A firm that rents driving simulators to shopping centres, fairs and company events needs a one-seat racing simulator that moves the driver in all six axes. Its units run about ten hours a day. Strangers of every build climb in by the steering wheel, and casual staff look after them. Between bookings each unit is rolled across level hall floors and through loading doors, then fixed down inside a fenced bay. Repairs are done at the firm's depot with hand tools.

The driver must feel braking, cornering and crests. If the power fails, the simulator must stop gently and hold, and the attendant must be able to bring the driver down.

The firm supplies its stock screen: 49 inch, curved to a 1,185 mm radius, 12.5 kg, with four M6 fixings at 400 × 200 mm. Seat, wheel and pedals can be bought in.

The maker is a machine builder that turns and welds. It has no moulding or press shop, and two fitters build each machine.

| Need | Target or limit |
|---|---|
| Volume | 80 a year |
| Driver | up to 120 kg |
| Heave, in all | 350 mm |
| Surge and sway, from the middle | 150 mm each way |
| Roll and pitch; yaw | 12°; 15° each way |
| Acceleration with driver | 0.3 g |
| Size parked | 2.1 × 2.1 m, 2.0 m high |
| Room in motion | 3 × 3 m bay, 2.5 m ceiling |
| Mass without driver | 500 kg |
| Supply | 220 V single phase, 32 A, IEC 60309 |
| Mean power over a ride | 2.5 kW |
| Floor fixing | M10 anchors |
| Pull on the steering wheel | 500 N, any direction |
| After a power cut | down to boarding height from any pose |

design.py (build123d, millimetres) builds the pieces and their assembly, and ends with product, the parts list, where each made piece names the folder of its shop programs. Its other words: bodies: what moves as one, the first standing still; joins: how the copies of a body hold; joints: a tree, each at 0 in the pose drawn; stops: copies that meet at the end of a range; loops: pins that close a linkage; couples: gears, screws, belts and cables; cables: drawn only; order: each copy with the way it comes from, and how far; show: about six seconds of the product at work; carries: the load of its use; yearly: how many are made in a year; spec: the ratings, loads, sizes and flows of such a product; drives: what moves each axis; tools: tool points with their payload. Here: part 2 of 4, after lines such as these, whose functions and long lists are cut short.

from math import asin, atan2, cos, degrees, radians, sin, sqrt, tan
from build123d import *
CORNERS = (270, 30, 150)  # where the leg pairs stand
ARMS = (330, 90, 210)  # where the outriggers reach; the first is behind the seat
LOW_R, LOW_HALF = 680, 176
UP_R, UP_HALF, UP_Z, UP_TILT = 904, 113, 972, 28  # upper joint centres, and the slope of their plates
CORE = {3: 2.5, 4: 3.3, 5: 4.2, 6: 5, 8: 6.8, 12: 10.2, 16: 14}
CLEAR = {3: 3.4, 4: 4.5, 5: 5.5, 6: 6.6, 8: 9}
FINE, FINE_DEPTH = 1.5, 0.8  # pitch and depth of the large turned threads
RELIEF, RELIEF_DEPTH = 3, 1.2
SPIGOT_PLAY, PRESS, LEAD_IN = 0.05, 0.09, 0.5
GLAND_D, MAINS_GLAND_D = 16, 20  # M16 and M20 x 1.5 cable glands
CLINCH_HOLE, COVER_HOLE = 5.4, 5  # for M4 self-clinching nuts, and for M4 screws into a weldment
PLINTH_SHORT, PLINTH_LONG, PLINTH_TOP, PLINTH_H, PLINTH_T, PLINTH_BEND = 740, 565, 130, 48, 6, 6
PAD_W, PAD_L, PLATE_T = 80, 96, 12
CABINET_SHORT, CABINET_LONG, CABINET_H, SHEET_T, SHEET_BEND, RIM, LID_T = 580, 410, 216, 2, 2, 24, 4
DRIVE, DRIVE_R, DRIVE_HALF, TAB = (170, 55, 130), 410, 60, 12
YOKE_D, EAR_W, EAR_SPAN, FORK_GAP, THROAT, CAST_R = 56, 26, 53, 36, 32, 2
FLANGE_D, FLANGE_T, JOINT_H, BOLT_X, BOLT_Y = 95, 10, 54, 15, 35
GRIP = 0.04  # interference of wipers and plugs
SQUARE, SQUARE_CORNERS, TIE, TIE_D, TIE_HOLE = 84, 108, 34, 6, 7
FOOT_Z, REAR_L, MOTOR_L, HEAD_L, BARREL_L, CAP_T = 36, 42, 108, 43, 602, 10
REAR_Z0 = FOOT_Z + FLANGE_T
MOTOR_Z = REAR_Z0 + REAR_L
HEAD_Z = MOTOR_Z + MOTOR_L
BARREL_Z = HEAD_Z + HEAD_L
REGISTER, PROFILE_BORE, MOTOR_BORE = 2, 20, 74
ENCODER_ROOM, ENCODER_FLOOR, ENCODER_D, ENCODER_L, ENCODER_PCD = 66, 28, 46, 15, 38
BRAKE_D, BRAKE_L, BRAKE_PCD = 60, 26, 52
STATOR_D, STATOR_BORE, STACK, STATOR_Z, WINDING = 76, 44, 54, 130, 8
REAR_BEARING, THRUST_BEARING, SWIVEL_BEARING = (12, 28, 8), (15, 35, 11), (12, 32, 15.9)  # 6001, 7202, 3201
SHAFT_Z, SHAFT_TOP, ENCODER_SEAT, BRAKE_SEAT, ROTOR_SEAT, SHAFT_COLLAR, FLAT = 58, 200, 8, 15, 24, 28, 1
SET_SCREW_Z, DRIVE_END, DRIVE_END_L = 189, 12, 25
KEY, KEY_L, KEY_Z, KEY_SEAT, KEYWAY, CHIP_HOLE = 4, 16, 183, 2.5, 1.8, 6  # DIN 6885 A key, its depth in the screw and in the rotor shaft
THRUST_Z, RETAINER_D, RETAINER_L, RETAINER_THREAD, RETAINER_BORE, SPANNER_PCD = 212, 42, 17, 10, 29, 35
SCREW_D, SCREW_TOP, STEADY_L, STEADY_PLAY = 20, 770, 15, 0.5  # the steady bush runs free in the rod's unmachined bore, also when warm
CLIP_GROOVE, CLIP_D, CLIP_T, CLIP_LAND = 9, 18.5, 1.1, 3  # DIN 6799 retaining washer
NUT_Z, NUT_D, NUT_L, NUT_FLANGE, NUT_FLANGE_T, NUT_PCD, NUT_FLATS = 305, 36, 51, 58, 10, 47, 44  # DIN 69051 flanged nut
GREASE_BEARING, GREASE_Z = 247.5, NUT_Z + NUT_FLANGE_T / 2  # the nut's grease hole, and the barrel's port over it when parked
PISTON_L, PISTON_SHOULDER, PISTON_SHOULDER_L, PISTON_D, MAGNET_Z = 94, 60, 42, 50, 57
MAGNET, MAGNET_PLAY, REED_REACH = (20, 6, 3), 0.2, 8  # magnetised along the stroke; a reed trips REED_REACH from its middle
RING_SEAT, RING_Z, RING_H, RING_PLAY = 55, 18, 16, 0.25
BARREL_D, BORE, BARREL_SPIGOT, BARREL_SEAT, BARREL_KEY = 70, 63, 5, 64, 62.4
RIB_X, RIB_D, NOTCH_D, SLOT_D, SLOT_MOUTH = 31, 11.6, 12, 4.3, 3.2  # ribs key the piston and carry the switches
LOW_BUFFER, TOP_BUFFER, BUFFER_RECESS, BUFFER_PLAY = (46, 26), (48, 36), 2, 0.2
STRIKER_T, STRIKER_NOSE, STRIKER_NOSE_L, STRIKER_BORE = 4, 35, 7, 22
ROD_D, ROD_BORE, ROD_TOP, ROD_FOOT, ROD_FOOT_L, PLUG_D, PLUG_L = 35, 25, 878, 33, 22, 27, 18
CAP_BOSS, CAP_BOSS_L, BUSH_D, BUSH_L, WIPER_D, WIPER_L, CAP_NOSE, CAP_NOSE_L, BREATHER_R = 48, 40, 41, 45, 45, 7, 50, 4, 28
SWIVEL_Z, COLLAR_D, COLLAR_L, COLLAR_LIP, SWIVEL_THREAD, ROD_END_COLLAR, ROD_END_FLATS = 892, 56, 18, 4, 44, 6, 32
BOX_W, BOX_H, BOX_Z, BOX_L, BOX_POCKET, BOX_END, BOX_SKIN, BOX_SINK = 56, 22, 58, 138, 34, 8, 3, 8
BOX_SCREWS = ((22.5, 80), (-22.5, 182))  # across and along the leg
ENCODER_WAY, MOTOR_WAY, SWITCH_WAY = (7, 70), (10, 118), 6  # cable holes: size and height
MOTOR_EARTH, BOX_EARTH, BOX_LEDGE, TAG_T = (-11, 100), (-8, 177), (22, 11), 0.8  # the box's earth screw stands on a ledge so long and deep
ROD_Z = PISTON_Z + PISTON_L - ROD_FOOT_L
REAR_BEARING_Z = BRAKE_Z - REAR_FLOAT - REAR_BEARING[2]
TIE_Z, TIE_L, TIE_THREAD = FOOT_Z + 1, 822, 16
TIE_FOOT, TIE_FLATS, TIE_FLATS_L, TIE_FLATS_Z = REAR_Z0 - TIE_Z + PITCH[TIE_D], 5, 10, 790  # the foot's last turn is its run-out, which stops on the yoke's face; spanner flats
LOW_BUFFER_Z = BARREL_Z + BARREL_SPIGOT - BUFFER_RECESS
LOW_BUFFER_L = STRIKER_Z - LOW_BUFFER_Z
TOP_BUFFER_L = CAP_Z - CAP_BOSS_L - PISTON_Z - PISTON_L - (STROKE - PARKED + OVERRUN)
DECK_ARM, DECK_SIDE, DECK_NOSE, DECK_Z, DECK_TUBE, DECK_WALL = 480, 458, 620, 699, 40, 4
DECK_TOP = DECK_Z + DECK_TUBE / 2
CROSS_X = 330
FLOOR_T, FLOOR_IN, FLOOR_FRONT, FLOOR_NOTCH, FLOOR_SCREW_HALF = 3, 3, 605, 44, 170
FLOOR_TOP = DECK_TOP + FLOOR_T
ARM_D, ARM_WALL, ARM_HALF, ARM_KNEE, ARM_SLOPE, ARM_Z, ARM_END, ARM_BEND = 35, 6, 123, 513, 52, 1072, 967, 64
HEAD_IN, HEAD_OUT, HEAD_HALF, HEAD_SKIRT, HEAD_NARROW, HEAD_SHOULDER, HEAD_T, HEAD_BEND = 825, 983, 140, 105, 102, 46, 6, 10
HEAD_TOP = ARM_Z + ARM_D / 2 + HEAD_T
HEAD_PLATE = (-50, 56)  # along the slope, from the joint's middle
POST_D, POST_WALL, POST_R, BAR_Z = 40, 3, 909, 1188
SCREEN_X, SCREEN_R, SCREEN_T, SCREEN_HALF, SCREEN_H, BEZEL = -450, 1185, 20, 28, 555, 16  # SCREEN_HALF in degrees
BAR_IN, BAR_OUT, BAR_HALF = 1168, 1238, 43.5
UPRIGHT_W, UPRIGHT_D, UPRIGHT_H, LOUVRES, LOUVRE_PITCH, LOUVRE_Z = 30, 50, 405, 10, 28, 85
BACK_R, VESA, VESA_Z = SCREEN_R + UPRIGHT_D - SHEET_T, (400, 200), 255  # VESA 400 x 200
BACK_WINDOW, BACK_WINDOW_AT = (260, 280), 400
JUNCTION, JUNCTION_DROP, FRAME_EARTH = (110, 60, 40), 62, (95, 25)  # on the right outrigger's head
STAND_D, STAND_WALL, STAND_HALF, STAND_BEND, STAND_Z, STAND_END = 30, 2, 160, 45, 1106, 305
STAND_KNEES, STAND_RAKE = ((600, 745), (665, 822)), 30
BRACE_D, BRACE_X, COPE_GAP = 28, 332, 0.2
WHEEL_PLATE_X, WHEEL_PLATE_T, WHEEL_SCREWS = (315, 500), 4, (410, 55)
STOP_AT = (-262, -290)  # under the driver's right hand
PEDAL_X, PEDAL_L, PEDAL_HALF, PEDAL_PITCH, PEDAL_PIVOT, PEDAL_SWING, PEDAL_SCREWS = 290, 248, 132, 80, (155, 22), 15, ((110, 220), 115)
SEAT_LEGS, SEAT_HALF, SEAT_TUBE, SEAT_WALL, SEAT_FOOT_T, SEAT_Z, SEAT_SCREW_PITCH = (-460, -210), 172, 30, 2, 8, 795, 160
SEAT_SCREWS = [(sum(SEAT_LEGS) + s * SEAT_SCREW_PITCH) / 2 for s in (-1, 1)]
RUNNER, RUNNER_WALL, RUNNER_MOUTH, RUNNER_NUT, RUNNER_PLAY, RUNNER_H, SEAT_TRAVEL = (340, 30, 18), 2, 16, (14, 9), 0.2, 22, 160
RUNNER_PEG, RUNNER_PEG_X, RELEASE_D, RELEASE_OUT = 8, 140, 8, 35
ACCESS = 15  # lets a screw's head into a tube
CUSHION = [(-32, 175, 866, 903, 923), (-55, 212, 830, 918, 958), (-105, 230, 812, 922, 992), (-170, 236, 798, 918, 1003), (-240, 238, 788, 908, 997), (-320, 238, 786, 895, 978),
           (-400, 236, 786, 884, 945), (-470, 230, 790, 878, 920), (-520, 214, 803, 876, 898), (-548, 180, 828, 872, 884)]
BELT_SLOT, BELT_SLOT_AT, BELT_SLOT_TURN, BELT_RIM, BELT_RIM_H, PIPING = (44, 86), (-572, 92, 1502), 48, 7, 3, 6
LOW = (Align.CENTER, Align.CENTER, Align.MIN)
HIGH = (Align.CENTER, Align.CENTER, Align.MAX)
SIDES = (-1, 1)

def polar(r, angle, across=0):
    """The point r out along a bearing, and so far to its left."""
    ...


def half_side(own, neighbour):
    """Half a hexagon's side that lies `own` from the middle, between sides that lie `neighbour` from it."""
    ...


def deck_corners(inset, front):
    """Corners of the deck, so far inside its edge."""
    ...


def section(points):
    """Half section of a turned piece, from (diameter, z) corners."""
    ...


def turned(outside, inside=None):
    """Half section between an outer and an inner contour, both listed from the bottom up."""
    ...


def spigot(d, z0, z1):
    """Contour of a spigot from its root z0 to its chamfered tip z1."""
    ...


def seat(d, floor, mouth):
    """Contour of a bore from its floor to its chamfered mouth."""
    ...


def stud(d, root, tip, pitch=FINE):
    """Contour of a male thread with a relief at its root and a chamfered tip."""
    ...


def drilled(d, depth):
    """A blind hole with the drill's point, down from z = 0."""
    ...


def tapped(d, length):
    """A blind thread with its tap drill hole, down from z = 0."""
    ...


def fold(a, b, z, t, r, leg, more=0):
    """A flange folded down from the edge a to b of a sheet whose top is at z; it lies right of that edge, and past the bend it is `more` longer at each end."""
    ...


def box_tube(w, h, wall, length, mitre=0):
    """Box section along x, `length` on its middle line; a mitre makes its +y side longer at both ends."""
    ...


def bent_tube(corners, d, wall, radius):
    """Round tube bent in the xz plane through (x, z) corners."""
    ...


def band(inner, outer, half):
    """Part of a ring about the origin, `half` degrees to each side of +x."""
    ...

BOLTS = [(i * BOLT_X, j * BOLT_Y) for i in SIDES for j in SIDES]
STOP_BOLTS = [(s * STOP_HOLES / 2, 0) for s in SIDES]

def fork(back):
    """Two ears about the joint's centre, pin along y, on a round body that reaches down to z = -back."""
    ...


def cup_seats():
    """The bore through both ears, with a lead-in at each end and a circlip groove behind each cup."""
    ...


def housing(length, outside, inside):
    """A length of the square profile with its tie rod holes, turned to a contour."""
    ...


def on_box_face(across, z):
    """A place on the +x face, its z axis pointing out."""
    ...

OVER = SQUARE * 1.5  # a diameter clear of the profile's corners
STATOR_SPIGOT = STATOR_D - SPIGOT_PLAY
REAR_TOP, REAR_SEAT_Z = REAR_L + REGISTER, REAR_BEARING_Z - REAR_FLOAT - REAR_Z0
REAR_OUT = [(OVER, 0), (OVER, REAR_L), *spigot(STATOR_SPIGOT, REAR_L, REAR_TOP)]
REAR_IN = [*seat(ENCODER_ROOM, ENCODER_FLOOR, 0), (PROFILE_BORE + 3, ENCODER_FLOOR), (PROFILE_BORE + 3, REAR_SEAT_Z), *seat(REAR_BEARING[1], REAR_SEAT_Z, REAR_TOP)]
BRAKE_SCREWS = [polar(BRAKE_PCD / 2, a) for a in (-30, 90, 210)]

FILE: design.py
ENCODER_SCREWS = [(s * ENCODER_PCD / 2 * cos(radians(60)), s * ENCODER_PCD / 2 * sin(radians(60))) for s in SIDES]
BRAKE_THREAD, ENCODER_THREAD, BOX_THREAD, NUT_THREAD = 11, 6.5, 7.5, 12


def make_rear_housing():
    """Holds the rear bearing and the brake in front, and the encoder behind."""
    with BuildPart() as body:
        add(housing(REAR_TOP, REAR_OUT, REAR_IN))
        with Locations(*[(x, y, REAR_TOP) for x, y in BRAKE_SCREWS]):
            add(tapped(4, BRAKE_THREAD), mode=Mode.SUBTRACT)
        with Locations(*[Pos(x, y, ENCODER_FLOOR) * Rot(180, 0, 0) for x, y in ENCODER_SCREWS]):
            add(tapped(3, ENCODER_THREAD), mode=Mode.SUBTRACT)
        with Locations(on_box_face(BOX_SCREWS[0][0], BOX_SCREWS[0][1] - REAR_Z0)):
            add(tapped(4, BOX_THREAD), mode=Mode.SUBTRACT)
        with Locations(on_box_face(0, ENCODER_WAY[1] - REAR_Z0)):
            Hole(ENCODER_WAY[0] / 2, 12)
    return body.part


STATOR_FLOOR = STATOR_Z - MOTOR_Z
MOTOR_IN = [*seat(STATOR_D, REGISTER + 1, 0), (MOTOR_BORE, REGISTER + 1), (MOTOR_BORE, STATOR_FLOOR), *seat(STATOR_D, STATOR_FLOOR, MOTOR_L)]


def make_motor_housing():
    with BuildPart() as body:
        add(housing(MOTOR_L, [(OVER, 0), (OVER, MOTOR_L)], MOTOR_IN))
        with Locations(on_box_face(0, MOTOR_WAY[1] - MOTOR_Z)):
            Hole(MOTOR_WAY[0] / 2, 8)
        with Locations(on_box_face(MOTOR_EARTH[0], MOTOR_EARTH[1] - MOTOR_Z)):
            Hole(4 / 2, 10)
        with Locations(on_box_face(BOX_SCREWS[1][0], BOX_SCREWS[1][1] - MOTOR_Z)):
            add(tapped(4, BOX_THREAD), mode=Mode.SUBTRACT)
    return body.part


BARREL_PILOT = [(BARREL_SEAT - SPIGOT_PLAY, 0), (BARREL_SEAT - SPIGOT_PLAY, REGISTER), (BARREL_KEY, REGISTER + 0.8), (BARREL_KEY, BARREL_SPIGOT)]
HEAD_THREAD_END = RETAINER_THREAD
HEAD_SHOULDER_Z = THRUST_Z - HEAD_Z + 2 * THRUST_BEARING[2]
HEAD_OUTSIDE = [*spigot(STATOR_SPIGOT, 0, -REGISTER), (OVER, 0), (OVER, HEAD_L), *[(d, HEAD_L + z) for d, z in BARREL_PILOT]]
HEAD_INSIDE = [(RETAINER_D, -REGISTER), (RETAINER_D, HEAD_THREAD_END), (RETAINER_D - 2 * FINE_DEPTH, HEAD_THREAD_END), (RETAINER_D - 2 * FINE_DEPTH, HEAD_THREAD_END + RELIEF),
               *seat(THRUST_BEARING[1], HEAD_SHOULDER_Z, HEAD_THREAD_END + RELIEF), (RETAINER_BORE, HEAD_SHOULDER_Z), (RETAINER_BORE, HEAD_SHOULDER_Z + 2),
               (LOW_BUFFER[1], HEAD_SHOULDER_Z + 2), (LOW_BUFFER[1], LOW_BUFFER_Z - HEAD_Z)]
BUFFER_SEAT = seat(LOW_BUFFER[0] + BUFFER_PLAY, LOW_BUFFER_Z - HEAD_Z, HEAD_L + BARREL_SPIGOT)
RIBS = [(s * RIB_X, 0) for s in SIDES]


def make_bearing_head():
    """Holds the thrust bearings and seats the lower buffer; two notches in its spigot clock the barrel."""
    with BuildPart() as body:
        add(housing(REGISTER + HEAD_L + BARREL_SPIGOT, HEAD_OUTSIDE, HEAD_INSIDE + BUFFER_SEAT))
        with Locations(*[(x, y, HEAD_L) for x, y in RIBS]):
            Cylinder(NOTCH_D / 2, BARREL_SPIGOT, align=LOW, mode=Mode.SUBTRACT)
    return body.part


RETAINER_OUT = [(RETAINER_D - 2, 0), (RETAINER_D, 1), (RETAINER_D, RETAINER_THREAD), *spigot(THRUST_BEARING[1] - 0.2, RETAINER_THREAD, RETAINER_L)]
SPANNER_HOLE = (4, 5)


def make_bearing_retainer():
    """M42 x 1.5; clamps the outer rings, and takes a pin spanner."""
    with BuildPart() as ring:
        revolve(turned(RETAINER_OUT, [(RETAINER_BORE, 0), (RETAINER_BORE, RETAINER_L)]), Axis.Z)
        with Locations(*[Pos(s * SPANNER_PCD / 2, 0) * Rot(180, 0, 0) for s in SIDES]):
            add(drilled(*SPANNER_HOLE), mode=Mode.SUBTRACT)
    return ring.part


SHAFT_L = SHAFT_TOP - SHAFT_Z
SHAFT_STEPS = [z - SHAFT_Z for z in (REAR_BEARING_Z - 2, REAR_BEARING_Z + REAR_BEARING[2], STATOR_Z - 6, STATOR_Z + STACK)]
SHAFT_OUT = [*spigot(ENCODER_SEAT, SHAFT_STEPS[0], 0), *spigot(REAR_BEARING[0], SHAFT_STEPS[1], SHAFT_STEPS[0]), *spigot(BRAKE_SEAT, SHAFT_STEPS[2], SHAFT_STEPS[1]),
             *spigot(ROTOR_SEAT, SHAFT_STEPS[3], SHAFT_STEPS[2]), (SHAFT_COLLAR, SHAFT_STEPS[3]), (SHAFT_COLLAR, SHAFT_L)]
SOCKET_L, SOCKET_PILOT, BRAKE_FLAT_L = DRIVE_END_L + 3, DRIVE_END - 0.3, 28
KEYWAY_END = KEY_Z - 1 - SHAFT_Z
CHIP_HOLE_Z = KEYWAY_END - 1  # the keyway runs out into a cross hole


def make_rotor_shaft():
    """Carries encoder disc, brake hub (on a flat) and magnet rotor; the ball screw's end is keyed in its socket, and a set screw takes up the play."""
    floor = SHAFT_L - SOCKET_L
    with BuildPart() as shaft:
        revolve(turned(SHAFT_OUT, [(0, 0), (0, floor - 1 - 0.3 * SOCKET_PILOT), (SOCKET_PILOT, floor - 1), (SOCKET_PILOT, floor), *seat(DRIVE_END, floor, SHAFT_L)]), Axis.Z)
        with Locations((BRAKE_SEAT / 2 - FLAT, 0, SHAFT_STEPS[1])):
            Box(BRAKE_SEAT, BRAKE_SEAT, BRAKE_FLAT_L, align=(Align.MIN, Align.CENTER, Align.MIN), mode=Mode.SUBTRACT)
        with Locations(Plane((0, 0, SET_SCREW_Z - SHAFT_Z), z_dir=(1, 0, 0))):
            Cylinder(6 / 2, SHAFT_COLLAR, align=LOW, mode=Mode.SUBTRACT)
        with Locations((0, 0, KEYWAY_END)):
            Box(KEY, DRIVE_END / 2 + KEYWAY, SHAFT_L, align=(Align.CENTER, Align.MIN, Align.MIN), mode=Mode.SUBTRACT)
        with Locations(Plane((0, 0, CHIP_HOLE_Z), z_dir=(0, 1, 0))):
            Cylinder(CHIP_HOLE / 2, SHAFT_COLLAR, align=LOW, mode=Mode.SUBTRACT)
    return shaft.part


def make_stator():
    """Origin at the foot of the lamination stack; potted end windings stand out at both ends."""
    coil = STATOR_D - 4, STATOR_BORE + 4
    with BuildPart() as stator:
        revolve(turned([(coil[0], -WINDING), (coil[0], 0), (STATOR_D - 0.04, 0), (STATOR_D - 0.04, STACK), (coil[0], STACK), (coil[0], STACK + WINDING)],
                       [(coil[1], -WINDING), (coil[1], 0), (STATOR_BORE, 0), (STATOR_BORE, STACK), (coil[1], STACK), (coil[1], STACK + WINDING)]), Axis.Z)
    return stator.part


def make_rotor():
    with BuildPart() as rotor:
        Cylinder(STATOR_BORE / 2 - 0.5, STACK, align=LOW)
        with PolarLocations(STATOR_BORE / 2 - 0.5, 10):
            Box(5, 1.5, STACK, align=LOW, mode=Mode.SUBTRACT)
        Hole(ROTOR_SEAT / 2 + 0.02)
    return rotor.part


BRAKE_DISC_Z = 17


def make_brake_body():
    z = BRAKE_DISC_Z
    with BuildPart() as brake:
        revolve(turned([(BRAKE_D, 0), (BRAKE_D, BRAKE_L)], [(25, 0), (25, z - 0.2), (45, z - 0.2), (45, z + 4.2), (25, z + 4.2), (25, BRAKE_L)]), Axis.Z)
        with Locations(*BRAKE_SCREWS):
            Hole(CLEAR[4] / 2)
    return brake.part


def make_brake_disc():
    """Friction disc on a hub with a D bore."""
    z = BRAKE_DISC_Z
    with BuildPart() as disc:
        revolve(turned([(22, 10), (22, z), (44, z), (44, z + 4), (22, z + 4), (22, BRAKE_L)]), Axis.Z)
        with BuildSketch():
            Circle(BRAKE_SEAT / 2 + 0.02)
            with Locations((BRAKE_SEAT / 2 - FLAT + 0.02, 0)):
                Rectangle(BRAKE_SEAT, BRAKE_SEAT, align=(Align.MIN, Align.CENTER), mode=Mode.SUBTRACT)
        extrude(amount=BRAKE_L, mode=Mode.SUBTRACT)
    return disc.part


def make_encoder_head():
    with BuildPart() as head:
        revolve(turned([(ENCODER_D, 0), (ENCODER_D, ENCODER_L)], [(15, 0), (15, 8.5), (31, 8.5), (31, 11), (15, 11), (15, ENCODER_L)]), Axis.Z)
        with Locations(*ENCODER_SCREWS):
            Hole(CLEAR[3] / 2)
    return head.part


def make_encoder_disc():
    with BuildPart() as disc:
        revolve(turned([(14, 1), (14, 9), (30, 9), (30, 10.5), (14, 10.5), (14, 13)], [(ENCODER_SEAT + 0.04, 1), (ENCODER_SEAT + 0.04, 13)]), Axis.Z)
    return disc.part


def make_inner_ring(size, race):
    bore, _, width = size
    with BuildPart() as ring:
        revolve(turned([(race, 0), (race, width)], [(bore, 0), (bore, width)]), Axis.Z)
    return ring.part


def make_outer_ring(size, race):
    """With its balls and shields, which lie 0.3 under the faces."""
    _, outside, width = size
    land = outside - 0.45 * (outside - race)
    with BuildPart() as ring:
        revolve(turned([(outside, 0), (outside, width)], [(land, 0), (land, 0.3), (race + 0.04, 0.3), (race + 0.04, width - 0.3), (land, width - 0.3), (land, width)]), Axis.Z)
    return ring.part


LOCKNUT_L = 8


def make_locknut():
    """M15 x 1, with four slots for a socket."""
    with BuildPart() as nut:
        revolve(turned([(25, 0), (25, LOCKNUT_L - 1), (22, LOCKNUT_L)], [(THRUST_BEARING[0], 0), (THRUST_BEARING[0], LOCKNUT_L)]), Axis.Z)
        with PolarLocations(12.5, 4):
            Box(4, 4, LOCKNUT_L, align=LOW, mode=Mode.SUBTRACT)
    return nut.part


key_place = Plane((0, DRIVE_END / 2 - KEY_SEAT, KEY_Z + KEY_L / 2), x_dir=(0, 0, 1), z_dir=(0, 1, 0)).location


def make_key():
    with BuildPart() as key:
        with BuildSketch():
            SlotOverall(KEY_L, KEY)
        extrude(amount=KEY)
    return key.part


def make_ball_screw():
    """Origin at the shoulder of the drive end, which has a key seat, and a flat for the set screw."""
    shoulder, top = THRUST_Z + 2 * THRUST_BEARING[2] - SHAFT_TOP, SCREW_TOP - SHAFT_TOP
    clip, land = top + STEADY_L, top + STEADY_L + CLIP_T + 0.05
    with BuildPart() as screw:
        revolve(turned([*spigot(DRIVE_END - 0.01, 0, -DRIVE_END_L), (THRUST_BEARING[0], 0), (THRUST_BEARING[0], shoulder), (SCREW_D, shoulder), (SCREW_D, top),
                        (DRIVE_END, top), (DRIVE_END, clip), (CLIP_GROOVE, clip), (CLIP_GROOVE, land), *spigot(DRIVE_END, land, land + CLIP_LAND)]), Axis.Z)
        with Locations((DRIVE_END / 2 - FLAT, 0, SET_SCREW_Z - SHAFT_TOP)):
            Box(4, DRIVE_END, 8, align=(Align.MIN, Align.CENTER, Align.CENTER), mode=Mode.SUBTRACT)
        with Locations(Pos(0, 0, -SHAFT_TOP) * key_place):
            add(make_key(), mode=Mode.SUBTRACT)
    return screw.part


NUT_SCREWS = [polar(NUT_PCD / 2, a) for a in (45, 90, 135, 225, 270, 315)]


def grease_place(d, z):
    """On a diameter d, in line with the nut's grease hole; z axis pointing out."""
    return Plane((*polar(d / 2, GREASE_BEARING), z), z_dir=(*polar(1, GREASE_BEARING), 0)).location


def make_ball_nut():
    with BuildPart() as nut:
        revolve(turned([(NUT_FLANGE, 0), (NUT_FLANGE, NUT_FLANGE_T), *spigot(NUT_D - SPIGOT_PLAY, NUT_FLANGE_T, NUT_L)], [(SCREW_D + 0.06, 0), (SCREW_D + 0.06, NUT_L)]), Axis.Z)
        Box(NUT_FLATS, NUT_FLANGE, NUT_L, align=LOW, mode=Mode.INTERSECT)
        with Locations(*NUT_SCREWS):
            Hole(CLEAR[6] / 2, NUT_FLANGE_T)
        with Locations(grease_place(NUT_FLANGE, GREASE_Z - NUT_Z)):
            Hole(3 / 2, NUT_FLANGE / 2)
    return nut.part


STEADY_D = ROD_BORE - STEADY_PLAY
STEADY_OUT = [(STEADY_D - 2, 0), (STEADY_D, 1), (STEADY_D, STEADY_L - 1), (STEADY_D - 2, STEADY_L)]
STEADY_BORE = DRIVE_END - 0.1


def make_steady_clip():
    with BuildPart() as clip:
        with BuildSketch():
            Circle(CLIP_D / 2)
            Circle(CLIP_GROOVE / 2, mode=Mode.SUBTRACT)
            Rectangle(CLIP_D, 7.6, align=(Align.MIN, Align.CENTER), mode=Mode.SUBTRACT)
        extrude(amount=CLIP_T)
    return clip.part


def make_steady_bush():
    """Turns with the screw's free end inside the rod."""
    with BuildPart() as bush:
        revolve(turned(STEADY_OUT, seat(STEADY_BORE, STEADY_L, 0)), Axis.Z)
    return bush.part


NUT_ROOM, PISTON_THREAD = NUT_L - NUT_FLANGE_T + 1, ROD_FOOT_L + 2
RING_GROOVE = (RING_Z, RING_Z + RING_H + RING_PLAY)
PISTON_OUT = [*spigot(PISTON_SHOULDER, RING_Z, 0), *[(RING_SEAT, z) for z in RING_GROOVE], (PISTON_SHOULDER, RING_GROOVE[1]), (PISTON_SHOULDER, PISTON_SHOULDER_L), *spigot(PISTON_D, PISTON_SHOULDER_L, PISTON_L)]
PISTON_IN = [*seat(NUT_D, NUT_ROOM, 0), (ROD_FOOT - 2 * FINE_DEPTH, NUT_ROOM), (ROD_FOOT - 2 * FINE_DEPTH, PISTON_L - PISTON_THREAD), (ROD_FOOT, PISTON_L - PISTON_THREAD), (ROD_FOOT, PISTON_L)]
MAGNET_POCKET = (MAGNET[0] + MAGNET[1], MAGNET[1] + MAGNET_PLAY)
magnet_place = Plane((NUT_FLATS / 2 - MAGNET[2], 0, MAGNET_Z), x_dir=(0, 0, 1), z_dir=(1, 0, 0))


def make_piston():
    """Its two flats key the guide shoes and clear the barrel's ribs."""
    with BuildPart() as piston:
        revolve(turned(PISTON_OUT, PISTON_IN), Axis.Z)
        Box(NUT_FLATS, BORE, PISTON_L, align=LOW, mode=Mode.INTERSECT)
        with Locations(*[Pos(x, y) * Rot(180, 0, 0) for x, y in NUT_SCREWS]):
            add(tapped(6, NUT_THREAD), mode=Mode.SUBTRACT)
        with BuildSketch(magnet_place):
            SlotOverall(*MAGNET_POCKET)
        extrude(amount=MAGNET[2], mode=Mode.SUBTRACT)
    return piston.part


def make_magnet():
    """Along a reed it gives 11 mT when centred, 6 mT at the trip point, 1.3 mT when parked, and under 4 mT anywhere in the stroke; the reed stays tripped with the leg on its buffer."""
    with BuildPart() as magnet:
        Box(*MAGNET, align=LOW)
    return magnet.part


def guide_shoe_outline():
    with BuildSketch() as core:
        Circle(RING_SEAT / 2 + 0.2)
        Rectangle(NUT_FLATS + 0.2, BORE, mode=Mode.INTERSECT)
    with BuildSketch() as shoe:
        Circle(BORE / 2 - RING_PLAY)
        with Locations(*RIBS):
            Circle(NOTCH_D / 2, mode=Mode.SUBTRACT)
        add(core.sketch, mode=Mode.SUBTRACT)
        split(bisect_by=Plane.YZ.offset(RING_PLAY))
    return shoe.sketch


def make_guide_shoe():
    """Half of the guide ring: it lies in the piston's groove, and runs on one of the barrel's ribs."""
    with BuildPart() as shoe:
        extrude(guide_shoe_outline(), amount=RING_H)
    return shoe.part


def barrel_outline():
    with BuildSketch() as sketch:
        Circle(BARREL_D / 2)
        Circle(BORE / 2, mode=Mode.SUBTRACT)
        with Locations(*RIBS):
            Circle(RIB_D / 2)
            Circle(SLOT_D / 2, mode=Mode.SUBTRACT)
        with GridLocations(2 * RIB_X + 8, 0, 2, 1):
            Rectangle(8, SLOT_MOUTH, mode=Mode.SUBTRACT)
        Circle(BARREL_D / 2, mode=Mode.INTERSECT)
    return sketch.sketch


BARREL_ENDS = [seat(BARREL_SEAT, REGISTER + 1, 0), seat(BARREL_SEAT, BARREL_L - REGISTER - 1, BARREL_L)]


def make_barrel():
    """Both ends are bored to centre it on the bearing head and the front cap; the nut is greased through the M6 port."""
    with BuildPart() as barrel:
        extrude(barrel_outline(), amount=BARREL_L)
        for end in BARREL_ENDS:
            revolve(turned(end), Axis.Z, mode=Mode.SUBTRACT)
        with Locations(grease_place(BARREL_D, GREASE_Z - BARREL_Z)):
            Hole(6 / 2, BARREL_D - BORE)
    return barrel.part


def make_tube(d, bore, length):
    with BuildPart() as tube:
        Cylinder(d / 2, length, align=LOW)
        Hole(bore / 2)
    return tube.part


def make_lower_buffer():
    """Polyurethane, about 1,700 N/mm: a leg that runs into it at full speed and peak force squashes it 11.5 mm, of the 13 that are left between swivel collar and wiper."""
    return make_tube(*LOW_BUFFER, LOW_BUFFER_L)


STRIKER_TOP = STRIKER_T + STRIKER_NOSE_L
STRIKER_OUT = [*spigot(LOW_BUFFER[1] - BUFFER_PLAY, 0, -BUFFER_RECESS), (LOW_BUFFER[0], 0), (LOW_BUFFER[0], STRIKER_T), *spigot(STRIKER_NOSE, STRIKER_T, STRIKER_TOP)]


def make_striker():
    """Caps the lower buffer; its nose meets the ball nut's face inside the ring of screw heads."""
    with BuildPart() as striker:
        revolve(turned(STRIKER_OUT, [(STRIKER_BORE, -BUFFER_RECESS), (STRIKER_BORE, STRIKER_TOP)]), Axis.Z)
    return striker.part


def make_upper_buffer():
    """About 1,400 N/mm: full speed and peak force squash it 12 mm, and the steady bush is then still inside the rod."""
    return make_tube(*TOP_BUFFER, TOP_BUFFER_L)


ROD_L, ROD_THREAD = ROD_TOP - ROD_Z, PLUG_L + 2
ROD_OUT = [*stud(ROD_FOOT, ROD_FOOT_L, 0), (ROD_D, ROD_FOOT_L), (ROD_D, ROD_L - 2), (ROD_D - 1.2, ROD_L)]
ROD_IN = [(ROD_BORE, 0), (ROD_BORE, ROD_L - ROD_THREAD - RELIEF), (PLUG_D - 2 * FINE_DEPTH, ROD_L - ROD_THREAD - RELIEF), (PLUG_D - 2 * FINE_DEPTH, ROD_L - ROD_THREAD), (PLUG_D, ROD_L - ROD_THREAD), (PLUG_D, ROD_L)]


def make_rod():
    with BuildPart() as rod:
        revolve(turned(ROD_OUT, ROD_IN), Axis.Z)
    return rod.part


CAP_TOP = CAP_T + CAP_NOSE_L
CAP_OUT = [*spigot(CAP_BOSS, -BARREL_SPIGOT, -CAP_BOSS_L), *[(d, -z) for d, z in reversed(BARREL_PILOT)], (OVER, 0), (OVER, CAP_T), *spigot(CAP_NOSE, CAP_T, CAP_TOP)]
CAP_IN = [*seat(BUSH_D, BUSH_L - CAP_BOSS_L, -CAP_BOSS_L), (ROD_D + 1, BUSH_L - CAP_BOSS_L), (ROD_D + 1, CAP_TOP - WIPER_L), *seat(WIPER_D, CAP_TOP - WIPER_L, CAP_TOP)]
BREATHER_THREAD, AIR_WAY = 6, 3
breather_place = Plane((0, SQUARE / 2, CAP_T / 2), x_dir=(1, 0, 0), z_dir=(0, 1, 0)).location


def make_front_cap():
    """The breather screws into its side, clear of the swivel collar; a cross hole leads from there into the barrel."""
    with BuildPart() as cap:
        add(housing(CAP_BOSS_L + CAP_TOP, CAP_OUT, CAP_IN))
        with Locations(*RIBS):
            Cylinder(NOTCH_D / 2, BARREL_SPIGOT, align=HIGH, mode=Mode.SUBTRACT)
        with Locations(breather_place):
            add(tapped(5, BREATHER_THREAD), mode=Mode.SUBTRACT)
            add(drilled(CORE[5], SQUARE / 2 - BREATHER_R + AIR_WAY), mode=Mode.SUBTRACT)
        with Locations((0, BREATHER_R, CAP_T / 2)):
            Cylinder(AIR_WAY / 2, CAP_T / 2 + BARREL_SPIGOT, align=HIGH, mode=Mode.SUBTRACT)
    return cap.part


BUSH_OUT = spigot(BUSH_D + PRESS, 0, BUSH_L)
BUSH_IN = seat(ROD_D + 0.15, BUSH_L, 0)


def make_guide_bush():
    with BuildPart() as bush:
        revolve(turned(BUSH_OUT, BUSH_IN), Axis.Z)
    return bush.part


def make_wiper():
    """Its steel case is pressed in; the lip is drawn as it is before the rod spreads it."""
    with BuildPart() as wiper:
        revolve(section([(ROD_D + 2, 0), *spigot(WIPER_D + GRIP, WIPER_L, 0), (ROD_D + 4, WIPER_L), (ROD_D + 1.6, WIPER_L + 3), (ROD_D - 0.4, WIPER_L + 3), (ROD_D + 1, WIPER_L)]), Axis.Z)
    return wiper.part


def make_tie_rod():
    """A stud: a spanner on its flats runs it home in the foot yoke, and holds it while its nut is tightened."""
    with BuildPart() as rod:
        Cylinder(TIE_D / 2, TIE_L, align=LOW)
        with Locations(*[(s * (TIE_FLATS + TIE_D) / 2, 0, TIE_FLATS_Z) for s in SIDES]):
            Box(TIE_D, TIE_D, TIE_FLATS_L, mode=Mode.SUBTRACT)
    return rod.part


JOURNAL_Z = SWIVEL_Z - ROD_TOP
ROD_END_TOP = JOURNAL_Z + 32
ROD_END_OUT = [*stud(PLUG_D, 0, -PLUG_L), (ROD_D, 0), (ROD_D, ROD_END_COLLAR), (17, ROD_END_COLLAR), (17, JOURNAL_Z), (SWIVEL_BEARING[0], JOURNAL_Z), (SWIVEL_BEARING[0], ROD_END_TOP - 1), (SWIVEL_BEARING[0] - 2, ROD_END_TOP)]


def make_rod_end():
    """M27 x 1.5 into the rod; journal and M12 x 1 for the swivel bearing."""
    with BuildPart() as end:
        revolve(turned(ROD_END_OUT), Axis.Z)
        Box(ROD_END_FLATS, ROD_D, 2 * ROD_END_TOP, mode=Mode.INTERSECT)
    return end.part


COLLAR_OUT = [(COLLAR_D - 4, 0), (COLLAR_D, 2), (COLLAR_D, COLLAR_L - 1), (COLLAR_D - 2, COLLAR_L)]
COLLAR_IN = [(SWIVEL_BEARING[1] - 4, 0), (SWIVEL_BEARING[1] - 4, COLLAR_LIP), (SWIVEL_THREAD - 2 * FINE_DEPTH, COLLAR_LIP), (SWIVEL_THREAD - 2 * FINE_DEPTH, COLLAR_LIP + RELIEF), (SWIVEL_THREAD, COLLAR_LIP + RELIEF), (SWIVEL_THREAD, COLLAR_L)]
COLLAR_HOLE = (4, 3, 9)  # for a hook spanner: size, depth, height


def make_swivel_collar():
    """M44 x 1.5; draws the swivel bearing's outer ring into the rod yoke."""
    with BuildPart() as collar:
        revolve(turned(COLLAR_OUT, COLLAR_IN), Axis.Z)
        with Locations(*[Plane((s * COLLAR_D / 2, 0, COLLAR_HOLE[2]), z_dir=(s, 0, 0)) for s in SIDES]):
            add(drilled(*COLLAR_HOLE[:2]), mode=Mode.SUBTRACT)
    return collar.part


# Lower and upper joints: origin at the centre, y along the fixed pin, z away from the flange.
low_joints = [Rot(0, 0, a) * Pos(LOW_R, s * LOW_HALF, PLINTH_TOP + JOINT_H) * Rot(0, 0, 90) for a in CORNERS for s in SIDES]
low_joints = low_joints[1:] + low_joints[:1]
top_joints = [Rot(0, 0, a) * Pos(UP_R, s * UP_HALF, UP_Z) * Rot(0, 0, 90 - 90 * s) * Rot(180 + UP_TILT, 0, 0) for a in ARMS for s in SIDES]
LEG_L = (top_joints[0].position - low_joints[0].position).length
SWIVEL_DROP = round(LEG_L) - SWIVEL_Z
ROD_YOKE_END, ROD_YOKE_NECK = -SWIVEL_DROP + RELIEF + 1, -SWIVEL_DROP + COLLAR_L - COLLAR_LIP + 2
ROD_YOKE_OUT = [*stud(SWIVEL_THREAD, ROD_YOKE_NECK, ROD_YOKE_END), (YOKE_D, ROD_YOKE_NECK)]
ROD_YOKE_ROOM = (26, -SWIVEL_DROP + ROD_END_TOP - JOURNAL_Z + 3)
ROD_YOKE_IN = [*seat(SWIVEL_BEARING[1], -SWIVEL_DROP + SWIVEL_BEARING[2], ROD_YOKE_END), (ROD_YOKE_ROOM[0], -SWIVEL_DROP + SWIVEL_BEARING[2]), ROD_YOKE_ROOM]


def make_rod_yoke():
    with BuildPart() as yoke:
        add(fork(-ROD_YOKE_NECK))
        revolve(turned(ROD_YOKE_OUT[:-1]), Axis.Z)
        revolve(turned(ROD_YOKE_IN), Axis.Z, mode=Mode.SUBTRACT)
        add(cup_seats(), mode=Mode.SUBTRACT)
    return yoke.part


BOX_POCKET_R, BOX_CORNER, BOX_BEVEL = 7, 4, 4
BOX_HOLES = [(across, z - BOX_Z) for across, z in BOX_SCREWS]
BOX_DEEP_L = BOX_L - 2 * BOX_END - BOX_LEDGE[0]
box_earth = Pos(BOX_EARTH[0], BOX_EARTH[1] - BOX_Z, BOX_LEDGE[1]) * Rot(180, 0, 0)
switch_way = Plane((0, BOX_L, BOX_H / 4), z_dir=(0, 1, 0)).location


def make_grommet():
    """Guards the limit switches' wires; its barb catches inside the box"""
    with BuildPart() as grommet:
        revolve(turned([(SWITCH_WAY - 1, -BOX_END - 2), (SWITCH_WAY + 1, -BOX_END), (SWITCH_WAY, -BOX_END), (SWITCH_WAY, 0), (SWITCH_WAY + 3, 0), (SWITCH_WAY + 3, 1.5)], [(4, -BOX_END - 2), (4, 1.5)]), Axis.Z)
    return grommet.part


def make_terminal_box():
    """Open face on z = 0, x across the leg, y along it; the motor's socket screws into the end at y = 0."""
    with BuildPart() as box:
        with BuildSketch():
            RectangleRounded(BOX_W, BOX_L, BOX_CORNER, align=(Align.CENTER, Align.MIN))
        extrude(amount=BOX_H)
        with BuildSketch(Plane.XZ) as end:
            Rectangle(BOX_W, BOX_H, align=(Align.CENTER, Align.MIN))
            chamfer(end.vertices().group_by(Axis.Y)[-1], BOX_BEVEL)
        extrude(amount=-BOX_L, mode=Mode.INTERSECT)
        with BuildSketch():
            with Locations((0, BOX_L / 2)):
                RectangleRounded(BOX_POCKET, BOX_L - 2 * BOX_END, BOX_POCKET_R)
        extrude(amount=BOX_LEDGE[1], mode=Mode.SUBTRACT)
        with BuildSketch():
            with Locations((0, BOX_END + BOX_DEEP_L / 2)):
                RectangleRounded(BOX_POCKET, BOX_DEEP_L, BOX_POCKET_R)
        extrude(amount=BOX_H - BOX_SKIN, mode=Mode.SUBTRACT)
        with Locations(box_earth):
            add(tapped(4, BOX_THREAD), mode=Mode.SUBTRACT)
        with Locations(*[(x, y, BOX_H) for x, y in BOX_HOLES]):
            CounterBoreHole(CLEAR[4] / 2, 4, BOX_SINK)
        with Locations(Plane((0, 0, BOX_H / 2), z_dir=(0, -1, 0))):
            Hole(GLAND_D / 2, BOX_END + 3)
        with Locations(switch_way):
            Hole(SWITCH_WAY / 2, BOX_END + 1)
    return box.part


PLUG_THREAD, PLUG_SEAT, SOCKET_NOSE, MOTOR_PLUG_D, MOTOR_PLUG_L = 15, 4, 14, 19, 46  # M15 x 1 hybrid servo connector


def make_motor_socket():
    """Its M16 x 1.5 shank, below z = 0, screws into the box; its nose takes the plug."""
    with BuildPart() as socket_:
        with BuildSketch():
            RegularPolygon(18 / 2, 6, major_radius=False)
        extrude(amount=PLUG_SEAT)
        Cylinder(GLAND_D / 2, BOX_END, align=HIGH)
        Cylinder(PLUG_THREAD / 2, SOCKET_NOSE, align=LOW)
    return socket_.part

def make_motor_plug():
    """Its coupling sleeve reaches past the motor's end, where fingers get round it; it clamps the cable."""
    nose = SOCKET_NOSE - PLUG_SEAT + 0.5
    with BuildPart() as plug:
        revolve(turned([(MOTOR_PLUG_D, 0), (MOTOR_PLUG_D, MOTOR_PLUG_L - 8), (13, MOTOR_PLUG_L)], [(PLUG_THREAD, 0), (PLUG_THREAD, nose), (0, nose), (0, MOTOR_PLUG_L)]), Axis.Z)
    return plug.part


REED_D, REED_FLATS, REED_L, REED_SCREW_Z = 4, 2.8, 26, 9
REED_X = RIB_X + sqrt(SLOT_D**2 - SLOT_MOUTH**2) / 2 - sqrt(REED_D**2 - SLOT_MOUTH**2) / 2  # lifted against the slot's lips


def make_limit_switch():
    """It drops in edgeways through the slot's mouth and is given a quarter turn; its M2 screw bears on the slot's floor and jams it under the lips."""
    with BuildPart() as switch:
        Cylinder(REED_D / 2, REED_L)
        Box(REED_FLATS, REED_D, REED_L, mode=Mode.INTERSECT)
        with Locations((0, 0, REED_SCREW_Z)):
            Cylinder(2 / 2, REED_D, rotation=(0, 90, 0), mode=Mode.SUBTRACT)
    return switch.part


def make_fitting(d, thread, across, height):
    """A small screwed fitting: hexagon on z = 0, thread below."""
    with BuildPart() as fitting:
        with BuildSketch():
            RegularPolygon(across / 2, 6, major_radius=False)
        extrude(amount=3)
        Cylinder(d / 2, thread, align=HIGH)
        Cylinder(d / 2 - 0.3, height, align=LOW)
    return fitting.part


# ================================================================ cockpit
def deck_sides():
    """The deck ring's six tubes, from the nose round to the left: (length, place)."""
    corners = deck_corners(DECK_TUBE / 2, DECK_NOSE - DECK_TUBE / 2)
    ends = [(Vector(*a, DECK_Z), Vector(*b, DECK_Z)) for a, b in zip(corners[-1:] + corners[:-1], corners)]
    return [((b - a).length, Plane((a + b) / 2, x_dir=a - b, z_dir=(0, 0, 1)).location) for a, b in ends]


(NOSE_L, nose_place), (FLANK_L, left_flank), (SIDE_L, left_side), (BACK_L, back_place), (_, right_side), (_, right_flank) = deck_sides()
SEAT_CROSS_L = 2 * half_side(-SEAT_LEGS[1], DECK_SIDE - DECK_TUBE)
PEDAL_CROSS_L = 2 * half_side(CROSS_X, DECK_ARM - DECK_TUBE)
DECK_RAIL_L = CROSS_X - SEAT_LEGS[1] - DECK_TUBE
FLOOR_SCREW_Y = -4  # from the tube's middle
floor_screws = [p * Pos(s * FLOOR_SCREW_HALF, FLOOR_SCREW_Y, FLOOR_TOP - DECK_Z) for p in (left_flank, left_side, right_side, right_flank) for s in SIDES]
SEAT_FEET = [(x, s * SEAT_HALF) for x in SEAT_LEGS for s in SIDES]
PEDAL_BOLTS = [(x, s * PEDAL_SCREWS[1]) for x in PEDAL_SCREWS[0] for s in SIDES]
SEAT_BOLTS = [(x, s * SEAT_HALF) for x in SEAT_SCREWS for s in SIDES]


def floor_tube(length):
    """A ring tube tapped for two floor screws."""
    with BuildPart() as tube:
        add(box_tube(DECK_TUBE, DECK_TUBE, DECK_WALL, length, 30))
        with Locations(*[(s * FLOOR_SCREW_HALF, FLOOR_SCREW_Y, DECK_TUBE / 2) for s in SIDES]):
            Hole(4 / 2, 2 * DECK_WALL)
    return tube.part


def bolted_tube(size, wall, length, mitre, at):
    """A tube that M8 screws go up into: their heads pass the lower wall, and bear on the upper one."""
    with BuildPart() as tube:
        add(box_tube(size, size, wall, length, mitre))
        with Locations(*[(x, 0, -size / 2) for x in at]):
            Hole(ACCESS / 2, 2 * wall)
            Hole(CLEAR[8] / 2, size)
    return tube.part


def make_deck_nose():
    return box_tube(DECK_TUBE, DECK_TUBE, DECK_WALL, NOSE_L, 30)


def make_deck_flank():
    return floor_tube(FLANK_L)


def make_deck_side():
    return floor_tube(SIDE_L)


def make_deck_back():
    return bolted_tube(DECK_TUBE, DECK_WALL, BACK_L, 30, (-SEAT_HALF, SEAT_HALF))


def make_seat_crossmember():
    return bolted_tube(DECK_TUBE, DECK_WALL, SEAT_CROSS_L, 30, (-SEAT_HALF, SEAT_HALF))


def make_pedal_crossmember():
    return box_tube(DECK_TUBE, DECK_TUBE, DECK_WALL, PEDAL_CROSS_L, 30)


def make_deck_rail():
    return box_tube(DECK_TUBE, DECK_TUBE, DECK_WALL, DECK_RAIL_L)


def make_floor():
    """Lies on the whole deck ring, notched round the wheel stand."""
    with BuildPart() as floor:
        with BuildSketch() as sheet:
            Polygon(*deck_corners(FLOOR_IN, FLOOR_FRONT), align=None)
            fillet(sheet.vertices(), 5)
            with Locations(*[(p.position.X, p.position.Y) for p in floor_screws]):
                Circle(COVER_HOLE / 2, mode=Mode.SUBTRACT)
            with Locations(*[(STAND_KNEES[0][0] + FLOOR_NOTCH / 2, s * STAND_HALF) for s in SIDES]):
                SlotCenterToCenter(FLOOR_NOTCH, FLOOR_NOTCH, mode=Mode.SUBTRACT)
            with Locations(*[(STOP_AT[0] + x, STOP_AT[1]) for x, _ in STOP_BOLTS]):
                Circle(CLEAR[4] / 2, mode=Mode.SUBTRACT)
            with Locations(*SEAT_FEET):
                Circle(CLEAR[8] / 2, mode=Mode.SUBTRACT)
            with Locations(*[(PEDAL_X + x, y) for x, y in PEDAL_BOLTS]):
                Circle(CLEAR[6] / 2, mode=Mode.SUBTRACT)
        extrude(amount=FLOOR_T)
    return floor.part


ARM_RISE = ARM_Z - DECK_Z
ARM_PATH = [(0, 0), (ARM_KNEE - DECK_ARM, 0), (ARM_KNEE - DECK_ARM + ARM_RISE / tan(radians(ARM_SLOPE)), ARM_RISE), (ARM_END - DECK_ARM, ARM_RISE)]


def make_outrigger_tube():
    """Origin where it meets the deck; that end is ground to a bevel and welded through, since the ride works on it all day."""
    return bent_tube(ARM_PATH, ARM_D, ARM_WALL, ARM_BEND)


def make_head_cap():
    """Lies on an outrigger's two tubes; its skirts carry the joint plates. Origin on top, over the joints."""
    half, edge, taper = (HEAD_OUT - HEAD_IN) / 2, HEAD_T + HEAD_BEND, HEAD_HALF - HEAD_NARROW
    with BuildPart() as cap:
        Box(2 * (half - edge), 2 * HEAD_HALF, HEAD_T, align=HIGH)
        add(fold((half - edge, -HEAD_HALF), (half - edge, HEAD_HALF), 0, HEAD_T, HEAD_BEND, HEAD_SKIRT))
        add(fold((edge - half, HEAD_NARROW), (edge - half, -HEAD_NARROW), 0, HEAD_T, HEAD_BEND, HEAD_SKIRT))
        with BuildSketch(Plane.YZ.offset(half)):
            Polygon((HEAD_HALF, -HEAD_SHOULDER), (HEAD_HALF - taper, -HEAD_SKIRT), (HEAD_HALF, -HEAD_SKIRT), align=None)
            mirror(about=Plane.YZ)
        extrude(amount=-HEAD_T, mode=Mode.SUBTRACT)
    return cap.part


def on_skirt(across, drop):
    """A place on a head cap's outer skirt, z axis pointing out."""
    return Plane(((HEAD_OUT - HEAD_IN) / 2, across, -drop), x_dir=(0, 1, 0), z_dir=(1, 0, 0)).location


JUNCTION_HOLES = [on_skirt(s * (JUNCTION[0] + TAB) / 2, JUNCTION_DROP) for s in SIDES]


def make_right_head_cap():
    """Tapped for the junction box and the frame's earth screw"""
    with BuildPart() as cap:
        add(make_head_cap())
        with Locations(*JUNCTION_HOLES, on_skirt(*FRAME_EARTH)):
            Hole(4 / 2, HEAD_T)
    return cap.part


def make_joint_plate():
    """Takes the four M8 of an upper joint."""
    with BuildPart() as plate:
        with BuildSketch():
            with Locations((0, sum(HEAD_PLATE) / 2)):
                Rectangle(HEAD_OUT - HEAD_IN - 2 * HEAD_T, HEAD_PLATE[1] - HEAD_PLATE[0])
            with Locations(*BOLTS):
                Circle(8 / 2, mode=Mode.SUBTRACT)
        extrude(amount=PLATE_T)
    return plate.part


STAND_TOP_X = STAND_KNEES[1][0] - (STAND_Z - STAND_KNEES[1][1]) * tan(radians(STAND_RAKE))
STAND_PATH = [(x - STAND_KNEES[0][0], z - DECK_TOP) for x, z in ((STAND_KNEES[0][0], DECK_TOP), *STAND_KNEES, (STAND_TOP_X, STAND_Z), (STAND_END, STAND_Z))]


def make_stand_tube():
    """Origin where it stands on the deck's nose."""
    return bent_tube(STAND_PATH, STAND_D, STAND_WALL, STAND_BEND)


def make_tube_plug():
    with BuildPart() as plug:
        revolve(turned([*spigot(STAND_D - 2 * STAND_WALL + GRIP, 0, -14), (STAND_D, 0), (STAND_D, 2), (STAND_D - 4, 4)]), Axis.Z)
    return plug.part


def brace_frame(side):
    """A brace runs from the wheel stand square onto the rear tube of a front outrigger: x along it from that tube, z up that tube."""
    arm = Rot(0, 0, side * 60) * Pos(ARM_KNEE, side * ARM_HALF, DECK_Z) * Rot(0, 90 - ARM_SLOPE, 0)
    top, up = Vector(BRACE_X, side * STAND_HALF, STAND_Z), Plane(arm).z_dir
    foot = arm.position + up * (top - arm.position).dot(up)
    return Plane(foot, x_dir=top - foot, z_dir=up), (top - foot).length


def brace_top_axis(side):
    """The wheel stand's tube, as the brace sees it."""
    frame, _ = brace_frame(side)
    return Vector(frame.x_dir.X, frame.y_dir.X, frame.z_dir.X)


def brace(side):
    """Both ends are coped to the tubes that they meet."""
    _, length = brace_frame(side)
    with BuildPart() as tube:
        with BuildSketch(Plane.YZ):
            Circle(BRACE_D / 2)
            Circle(BRACE_D / 2 - STAND_WALL, mode=Mode.SUBTRACT)
        extrude(amount=length)
        Cylinder(ARM_D / 2 + COPE_GAP, 2 * ARM_D, mode=Mode.SUBTRACT)
        with Locations(Plane((length, 0, 0), z_dir=brace_top_axis(side))):
            Cylinder(STAND_D / 2 + COPE_GAP, 2 * STAND_D, mode=Mode.SUBTRACT)
    return tube.part


def make_left_brace():
    return brace(1)


def make_right_brace():
    with BuildPart() as tube:
        add(mirror(brace(1), Plane.XZ, mode=Mode.PRIVATE))
    return tube.part


WHEEL_BOLTS = [(WHEEL_SCREWS[0], s * WHEEL_SCREWS[1]) for s in SIDES]


def make_wheel_plate():
    """Origin on its underside, over the deck's middle."""
    rear, front = WHEEL_PLATE_X
    with BuildPart() as plate:
        with BuildSketch():
            with Locations(((rear + front) / 2, 0)):
                RectangleRounded(front - rear, 2 * STAND_HALF + 10, 6)
            with Locations(*WHEEL_BOLTS):
                Circle(CLEAR[6] / 2, mode=Mode.SUBTRACT)
        extrude(amount=WHEEL_PLATE_T)
    return plate.part


SEAT_MID, SEAT_RAIL_L = sum(SEAT_LEGS) / 2, SEAT_LEGS[1] - SEAT_LEGS[0]
SEAT_LEG_L = SEAT_Z - SEAT_TUBE - FLOOR_TOP - SEAT_FOOT_T


def make_seat_rail():
    return bolted_tube(SEAT_TUBE, SEAT_WALL, SEAT_RAIL_L, 45, [x - SEAT_MID for x in SEAT_SCREWS])


def make_seat_bar():
    return box_tube(SEAT_TUBE, SEAT_TUBE, SEAT_WALL, 2 * SEAT_HALF, 45)


def make_seat_leg():
    return box_tube(SEAT_TUBE, SEAT_TUBE, SEAT_WALL, SEAT_LEG_L)


def make_seat_foot():
    with BuildPart() as foot:
        with BuildSketch():
            RectangleRounded(SEAT_TUBE + 4, SEAT_TUBE + 4, 4)
            Circle(8 / 2, mode=Mode.SUBTRACT)
        extrude(amount=SEAT_FOOT_T)
    return foot.part


RUNNER_X = SEAT_LEGS[0] + (RUNNER[0] - SEAT_TUBE) / 2
RUNNER_NUTS = [x - RUNNER_X for x in SEAT_SCREWS]


def make_seat_runner():
    """The fixed channel, with two M8 weld nuts and a stop peg; its balls, and the teeth that the latch drops into, are left out"""
    length, width, height = RUNNER
    with BuildPart() as runner:
        with BuildSketch(Plane.YZ):
            with Locations((0, height / 2)):
                Rectangle(width, height)
                Rectangle(width - 2 * RUNNER_WALL, height - 2 * RUNNER_WALL, mode=Mode.SUBTRACT)
            with Locations((0, height)):
                Rectangle(RUNNER_MOUTH, height, mode=Mode.SUBTRACT)
        extrude(amount=length / 2, both=True)
        with Locations((RUNNER_PEG_X, 0)):
            Cylinder(RUNNER_PEG / 2, height - 2 * RUNNER_WALL, align=LOW)
        with Locations(*[(x, 0) for x in RUNNER_NUTS]):
            Cylinder(RUNNER_NUT[0] / 2, RUNNER_NUT[1], align=LOW)
            Hole(8 / 2)
    return runner.part


def make_seat_slide():
    """Both sliding rails, hooked under the runners' lips, and the bar under the cushion's front that lifts their latches"""
    length, width, height = RUNNER
    low, lip, top = RUNNER_NUT[1] + 1, height - RUNNER_WALL - RUNNER_PLAY, height + RUNNER_PLAY / 2
    foot, web = width / 2 - RUNNER_WALL - RUNNER_PLAY, RUNNER_MOUTH / 2 - RUNNER_PLAY
    side = [(foot, low), (foot, lip), (web, lip), (web, top), (width / 2, top), (width / 2, RUNNER_H)]
    bar = [(length / 2 - 20, SEAT_HALF, height - 1), (length / 2 + RELEASE_OUT, SEAT_HALF, low)]
    with BuildPart() as slide:
        with BuildSketch(Plane.YZ):
            with GridLocations(2 * SEAT_HALF, 0, 2, 1):
                Polygon(*side, *[(-y, z) for y, z in reversed(side)], align=None)
        extrude(amount=length / 2, both=True)
        with Locations(*[(RUNNER_PEG_X - SEAT_TRAVEL / 2, s * SEAT_HALF) for s in SIDES]):
            Box(SEAT_TRAVEL + RUNNER_PEG, RUNNER_PEG + 1, lip - 1, align=LOW, mode=Mode.SUBTRACT)
        with BuildLine() as path:
            FilletPolyline(*bar, *[(x, -y, z) for x, y, z in reversed(bar)], radius=20)
        with BuildSketch(Plane(path.line @ 0, z_dir=path.line % 0)):
            Circle(RELEASE_D / 2)
        sweep(path=path.line)
    return slide.part


POST_L = BAR_Z - HEAD_TOP
SCREEN_Z = BAR_Z + PLATE_T


def make_screen_post():
    return make_tube(POST_D, POST_D - 2 * POST_WALL, POST_L)


def make_screen_bar():
    """Origin at the centre of the screen's curve."""
    with BuildPart() as bar:
        with BuildSketch() as plate:
            add(band(BAR_IN, BAR_OUT, BAR_HALF))
            fillet(plate.vertices(), 8)
        extrude(amount=PLATE_T)
    return bar.part


def make_left_upright():
    """A channel open toward the screen (-y), x away from the driver; louvre slots in its web."""
    edge = SHEET_T + SHEET_BEND
    with BuildPart() as upright:
        with BuildSketch():
            RectangleRounded(UPRIGHT_D, 4 * UPRIGHT_W, edge, align=Align.MAX)
            with Locations((-SHEET_T, -SHEET_T)):
                RectangleRounded(UPRIGHT_D - 2 * SHEET_T, 4 * UPRIGHT_W, SHEET_BEND, align=Align.MAX, mode=Mode.SUBTRACT)
            Rectangle(UPRIGHT_D, UPRIGHT_W, align=Align.MAX, mode=Mode.INTERSECT)
        extrude(amount=UPRIGHT_H)
        with BuildSketch(Plane.XZ):
            with Locations(*[(-UPRIGHT_D / 2, LOUVRE_Z + k * LOUVRE_PITCH) for k in range(LOUVRES)]):
                SlotOverall(46, 9, rotation=52)
        extrude(amount=SHEET_T, mode=Mode.SUBTRACT)
    return upright.part


def make_right_upright():
    with BuildPart() as upright:
        add(mirror(make_left_upright(), Plane.XZ, mode=Mode.PRIVATE))
    return upright.part


def on_back(along, z, r=BACK_R):
    """A place on the screen's back sheet, so far along its curve; z axis pointing away from the driver."""
    return Rot(0, 0, degrees(along / BACK_R)) * Plane((r, 0, z), x_dir=(0, 1, 0), z_dir=(1, 0, 0)).location


VESA_HOLES = [(i * VESA[0] / 2, VESA_Z + j * VESA[1] / 2) for i in SIDES for j in SIDES]
BACK_HALF = SCREEN_HALF + 0.1


def make_screen_back():
    """Rolled sheet between the uprights, with the screen's VESA holes"""
    with BuildPart() as back:
        extrude(band(BACK_R, BACK_R + SHEET_T, BACK_HALF), amount=UPRIGHT_H)
        with Locations(*[on_back(*at) for at in VESA_HOLES]):
            Hole(CLEAR[6] / 2, 10)
        for s in SIDES:
            with BuildSketch(Plane(on_back(s * BACK_WINDOW_AT, UPRIGHT_H / 2))):
                RectangleRounded(*BACK_WINDOW, 20)
            extrude(amount=20, both=True, mode=Mode.SUBTRACT)
    return back.part


SCREEN_GAP = 1


def make_screen_case():
    """Origin at the centre of its curve."""
    inside = SCREEN_HALF - degrees(BEZEL / SCREEN_R)
    with BuildPart() as case:
        extrude(band(SCREEN_R, SCREEN_R + SCREEN_T, SCREEN_HALF), amount=SCREEN_H)
        with BuildSketch(Plane.XY.offset(VESA_Z - 140)):
            add(band(SCREEN_R + 10, BACK_R, 12))
        extrude(amount=280)
        with BuildSketch(Plane.XY.offset(BEZEL)):
            add(band(SCREEN_R - 5, SCREEN_R + 5, inside))
        extrude(amount=SCREEN_H - 2 * BEZEL, mode=Mode.SUBTRACT)
        with Locations(*[on_back(along, z - SCREEN_GAP) for along, z in VESA_HOLES]):
            Hole(6 / 2, 14)
    return case.part


def make_screen_panel():
    with BuildPart() as panel:
        extrude(band(SCREEN_R + 2, SCREEN_R + 5, SCREEN_HALF - degrees(BEZEL / SCREEN_R)), amount=SCREEN_H - 2 * BEZEL)
    return panel.part


def seat_section(points):
    return Face(Wire([Edge.make_spline(points, periodic=True, parameters=list(range(len(points) + 1)))]))


def cushion_points(x, half, under, face, top):
    """Round one section of the cushion, from the middle of its underside to the left."""
    high = top - under
    left = [(0.5 * half, under), (0.82 * half, under + 0.06 * high), (0.98 * half, under + 0.35 * high), (half, under + 0.7 * high), (0.91 * half, top), (0.76 * half, face + 0.55 * (top - face)), (0.5 * half, face + 2)]
    return [(x, y, z) for y, z in ((0, under), *left, (0, face), *[(-y, z) for y, z in reversed(left)])]


def back_points(z, half, rear, thick, tip):
    """Round one section of the back, from the middle of its rear face to the left."""
    deep, front = tip - rear, rear + thick
    left = [(rear + 0.05 * deep, 0.42 * half), (rear + 0.26 * deep, 0.8 * half), (rear + 0.6 * deep, 0.98 * half), (tip - 0.1 * deep, 0.995 * half), (tip, 0.9 * half), (front + 0.55 * (tip - front), 0.73 * half), (front + 0.1 * (tip - front), 0.42 * half)]
    return [(x, y, z) for x, y in ((rear, 0), *left, (front, 0), *[(x, -y) for x, y in reversed(left)])]


def between(points, a, b):
    """On a section's outline, half way between two of its points."""
    return seat_section(points).outer_wire().closest_points((Vector(points[a]) + Vector(points[b])) / 2)[0]


def piping(points):
    """A piped seam of the cover."""
    with BuildPart() as seam:
        with BuildLine() as path:
            Spline(*points)
        with BuildSketch(Plane(path.line @ 0, z_dir=path.line % 0)):
            Circle(PIPING / 2)
        sweep(path=path.line)
    return seam.part


def make_seat_cushion():
    """A bucket: thigh bolsters rise at both sides, with a seam along the top and the hem of each; the runners lie in two channels underneath. Origin under the deck's middle, on the floor of the room."""
    sections = [cushion_points(*row) for row in CUSHION]
    with BuildPart() as cushion:
        loft([seat_section(points) for points in sections])
        for s in SIDES:
            add(piping([points[5 * s] for points in sections[1:-3]]))
            add(piping([between(points, 2 * s, 3 * s) for points in sections[1:-1]]))
        with Locations((SEAT_MID, 0, SEAT_Z + 10)):
            Box(1000, 1000, 100, align=HIGH, mode=Mode.SUBTRACT)
        with Locations(*[(SEAT_MID, s * SEAT_HALF, SEAT_Z + RUNNER_H) for s in SIDES]):
            Box(1000, RUNNER[1] + 6, 100, align=HIGH, mode=Mode.SUBTRACT)
    return cushion.part
